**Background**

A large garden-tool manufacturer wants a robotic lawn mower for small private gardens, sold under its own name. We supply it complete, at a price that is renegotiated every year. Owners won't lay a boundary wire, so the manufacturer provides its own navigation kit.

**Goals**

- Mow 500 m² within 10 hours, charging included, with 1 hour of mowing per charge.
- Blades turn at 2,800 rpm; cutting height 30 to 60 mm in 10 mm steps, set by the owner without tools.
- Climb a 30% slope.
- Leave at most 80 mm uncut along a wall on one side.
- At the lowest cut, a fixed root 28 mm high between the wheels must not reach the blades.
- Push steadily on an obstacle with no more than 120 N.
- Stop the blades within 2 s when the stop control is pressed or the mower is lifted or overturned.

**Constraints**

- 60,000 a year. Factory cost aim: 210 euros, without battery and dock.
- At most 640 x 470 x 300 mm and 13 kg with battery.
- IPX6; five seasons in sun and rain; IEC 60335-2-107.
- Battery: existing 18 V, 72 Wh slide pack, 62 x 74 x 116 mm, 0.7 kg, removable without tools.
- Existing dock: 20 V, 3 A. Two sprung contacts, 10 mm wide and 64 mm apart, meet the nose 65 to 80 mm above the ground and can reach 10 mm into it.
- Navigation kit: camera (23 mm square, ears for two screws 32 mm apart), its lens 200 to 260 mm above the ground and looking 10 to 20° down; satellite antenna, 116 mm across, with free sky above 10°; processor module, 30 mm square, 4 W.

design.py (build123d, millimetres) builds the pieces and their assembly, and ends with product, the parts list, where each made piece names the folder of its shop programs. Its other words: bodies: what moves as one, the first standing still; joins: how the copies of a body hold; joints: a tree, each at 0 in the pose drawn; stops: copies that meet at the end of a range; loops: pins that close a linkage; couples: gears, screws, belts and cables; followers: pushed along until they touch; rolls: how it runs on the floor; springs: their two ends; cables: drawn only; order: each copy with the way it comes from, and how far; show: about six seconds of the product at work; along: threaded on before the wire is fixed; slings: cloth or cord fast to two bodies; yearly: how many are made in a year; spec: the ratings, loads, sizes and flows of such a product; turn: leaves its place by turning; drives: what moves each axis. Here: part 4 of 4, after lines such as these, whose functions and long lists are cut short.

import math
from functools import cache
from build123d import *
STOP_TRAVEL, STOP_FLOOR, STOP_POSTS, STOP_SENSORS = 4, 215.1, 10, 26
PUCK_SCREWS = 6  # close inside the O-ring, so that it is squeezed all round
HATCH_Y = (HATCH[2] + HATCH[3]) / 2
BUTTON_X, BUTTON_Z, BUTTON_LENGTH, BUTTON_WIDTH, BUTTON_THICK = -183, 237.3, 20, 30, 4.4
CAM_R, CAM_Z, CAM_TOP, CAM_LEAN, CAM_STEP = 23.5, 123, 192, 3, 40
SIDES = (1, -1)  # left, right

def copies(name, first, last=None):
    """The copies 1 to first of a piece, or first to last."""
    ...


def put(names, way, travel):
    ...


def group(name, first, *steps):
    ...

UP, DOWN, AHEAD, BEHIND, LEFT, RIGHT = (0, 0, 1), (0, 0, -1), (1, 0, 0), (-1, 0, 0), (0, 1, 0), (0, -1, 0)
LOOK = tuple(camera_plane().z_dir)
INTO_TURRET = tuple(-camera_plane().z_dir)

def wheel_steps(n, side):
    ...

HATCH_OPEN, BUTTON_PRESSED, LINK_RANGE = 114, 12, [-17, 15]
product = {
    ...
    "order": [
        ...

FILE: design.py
        put("Front bumper-1", DOWN, 55),
        put(copies("Skirt screw", 9, 11), DOWN, 20),
        put(copies("Stud O-ring", 2), DOWN, 4),
        *[step for n in (1, 2) for step in (group(f"contact {n}", f"Charge contact-{n}", put(f"Charge stud-{n}", DOWN, 22)), put(f"@contact {n}", DOWN, 25))],
        put(copies("Contact screw", 2), DOWN, 20),
        put(copies("Stud nut", 2), UP, 14),
        put(copies("Ring terminal", 2), UP, 12),
        put(copies("Charge nut", 2), UP, 12),
        put("Main board-1", UP, 90),
        put(copies("Main board screw", 5), UP, 14),
        put("Detent spring-1", UP, 22),
        put("Detent ball-1", UP, 8),
        put("Link bracket-1", UP, 10),
        put(copies("Bracket screw", 3), UP, 14),
        group(  # on the bench, where the pincers reach both clamps from the side
            "cutter", "Cutter cup-1",
            put(copies("Motor O-ring", 4), UP, 90), put(["Cutter motor-1", "Cutter rotor-1"], UP, 112),
            put(copies("Cutter motor washer", 4), DOWN, 8), put(copies("Cutter motor screw, thread lock", 4), DOWN, 14), put("Spindle seal-1", DOWN, 24),
            put("Upper bellows clamp-1", DOWN, 100), put("Bellows-1", DOWN, 100), put("Lower bellows clamp-1", DOWN, 58), put("Bellows collar-1", DOWN, 58), put("Collar O-ring-1", DOWN, 48),
            put("Height cam-1", AHEAD, 14),
        ),
        put("@cutter", UP, 100),
        put(copies("Collar screw", 4), UP, 12),
        put("Cam washer-1", UP, 70),
        put("Cam screw-1", UP, 76),
        group("shaft", "Dial shaft-1", put("Dial clip-1", BEHIND, 11)),
        put("@shaft", UP, 90),
        put("Deck link-1", UP, 50),
        put("Deck link-2", UP, 20),
        put(copies("Pivot pin", 4), LEFT, 49),
        put(["Pin clip-1", "Pin clip-3"], UP, 10),
        put(["Pin clip-2", "Pin clip-4"], UP, 10),
        put("Stem washer-1", UP, 10),
        put("Caster spring-1", UP, 10),
        put("Cap O-ring-1", UP, 18),
        put("Lift sensor cap-1", UP, 18),
        put(copies("Cap screw", 2), UP, 16),
        put("Lift board-1", UP, 10),
        put(copies("Lift board screw", 2), UP, 14),
        put("Main seal-1", UP, 6),
        group("stop cap", "Stop button-1", put(copies("Stop magnet", 2), DOWN, 7)),
        group("vision", "Vision board-1", put("Vision processor-1", DOWN, 5)),
        group("well", "Battery well-1", put(copies("Battery contact", 3), UP, 115), put("Hatch seal-1", UP, 5), put("Well gasket-1", DOWN, 95)),
        group("antenna", "Antenna base-1", put("RTK antenna-1", UP, 15), put(copies("Antenna screw", 3), UP, 14), put("Antenna dome-1", UP, 16), put("Antenna O-ring-1", DOWN, 4)),
        group("camera", "Turret chin-1", put("Camera window-1", LOOK, 4), put("Camera-1", INTO_TURRET, 22), put(copies("Camera screw", 2), INTO_TURRET, 12)),
        group("turret", "Turret-1", put("@camera", DOWN, 55)),
        group(
            "cover", "Top cover-1",
            put("Grommet-1", UP, 8),
            put(copies("Stop spring", 2), UP, 14), put("@stop cap", UP, 16), put("Display window-1", UP, 4), put("Keypad-1", UP, 8), put("Panel bezel-1", UP, 24),
            put("Panel board-1", DOWN, 50), put(copies("Panel screw", 4), DOWN, 14),
            put("Scale ring-1", UP, 5),
            put("@well", UP, 105), put(copies("Well screw", 4), UP, 16), put("Battery-1", UP, 115), put("Battery hatch-1", UP, 25), put("Hinge pin-1", LEFT, 72),
            put("Button spring-1", UP, 12), {**put("Hatch button-1", UP, 30), "turn": {"at": [BUTTON_X, HATCH_Y, BUTTON_Z], "axis": list(LEFT), "angle": 5.5}}, put("Button pin-1", LEFT, 42),
            put("Rain sensor plate-1", UP, 5), put(copies("Rain electrode", 2), UP, 15),
            put("Rear panel-1", UP, 6), put("@antenna", UP, 8), put(copies("Antenna base screw", PUCK_SCREWS), DOWN, 16),
            put(copies("Cover sealing washer", 8), DOWN, 8),
            put("Fender-1", UP, 28), put(copies("Fender screw", 4), DOWN, 16), put(copies("Wing screw", 2), DOWN, 44),
            put("@turret", UP, 12), put(copies("Turret screw", 4), DOWN, 16),
            put("@vision", DOWN, 70), put("Gap pad-1", DOWN, 65), put(copies("Sink spacer", 4), DOWN, 65), put("Heat sink-1", DOWN, 65), put(copies("Vision screw", 4), DOWN, 62),
        ),
        put("@cover", UP, 140),
        put(copies("Housing screw", 12), DOWN, 120),
        put("Dial O-ring-1", UP, 20),
        put("Height dial-1", UP, 18),
        put("Tail cover-1", BEHIND, 35),
        *[{"put": [f"{name} skirt-1"], "path": [[0, 0, -11], [0, 50 * side, 0]]} for name, side in zip(("Left", "Right"), SIDES)],
        put(copies("Skirt screw", 8), DOWN, 20),
        *wheel_steps(1, 1),
        *wheel_steps(2, -1),
        put("Blade shield-1", DOWN, 35),
        put(copies("Shield screw", 3), DOWN, 12),
        put("Disc hub-1", DOWN, 14),
        put("Spindle screw, thread lock-1", DOWN, 14),
        group("disc", "Cutting disc-1", put(copies("Blade insert", 3), DOWN, 10), put(copies("Blade", 3), DOWN, 4), put(copies("Blade screw, thread lock", 3), DOWN, 12)),
        put("@disc", DOWN, 14),
        put(copies("Disc screw, thread lock", 3), DOWN, 14),
    ],
    "show": [
        {"move": {"height dial": -CAM_STEP}, "seconds": 1},
        {"move": {"roll": 600, "cutting disc": 2880}, "seconds": 2.5, "steady": True},
        {"move": {"height dial": CAM_STEP, "caster swivel": 180}, "seconds": 1},
        {"move": {"stop button": -STOP_TRAVEL}, "seconds": 0.3},
        {"move": {"stop button": 0, "hatch button": BUTTON_PRESSED}, "seconds": 0.3},
        {"move": {"hatch": HATCH_OPEN}, "seconds": 1},
    ],
    "spec": {"size": [572, 419, 272], "grams": 11400, "volts": 18, "ip": 56, "run_hours": 1, "rpm": 2800},
}
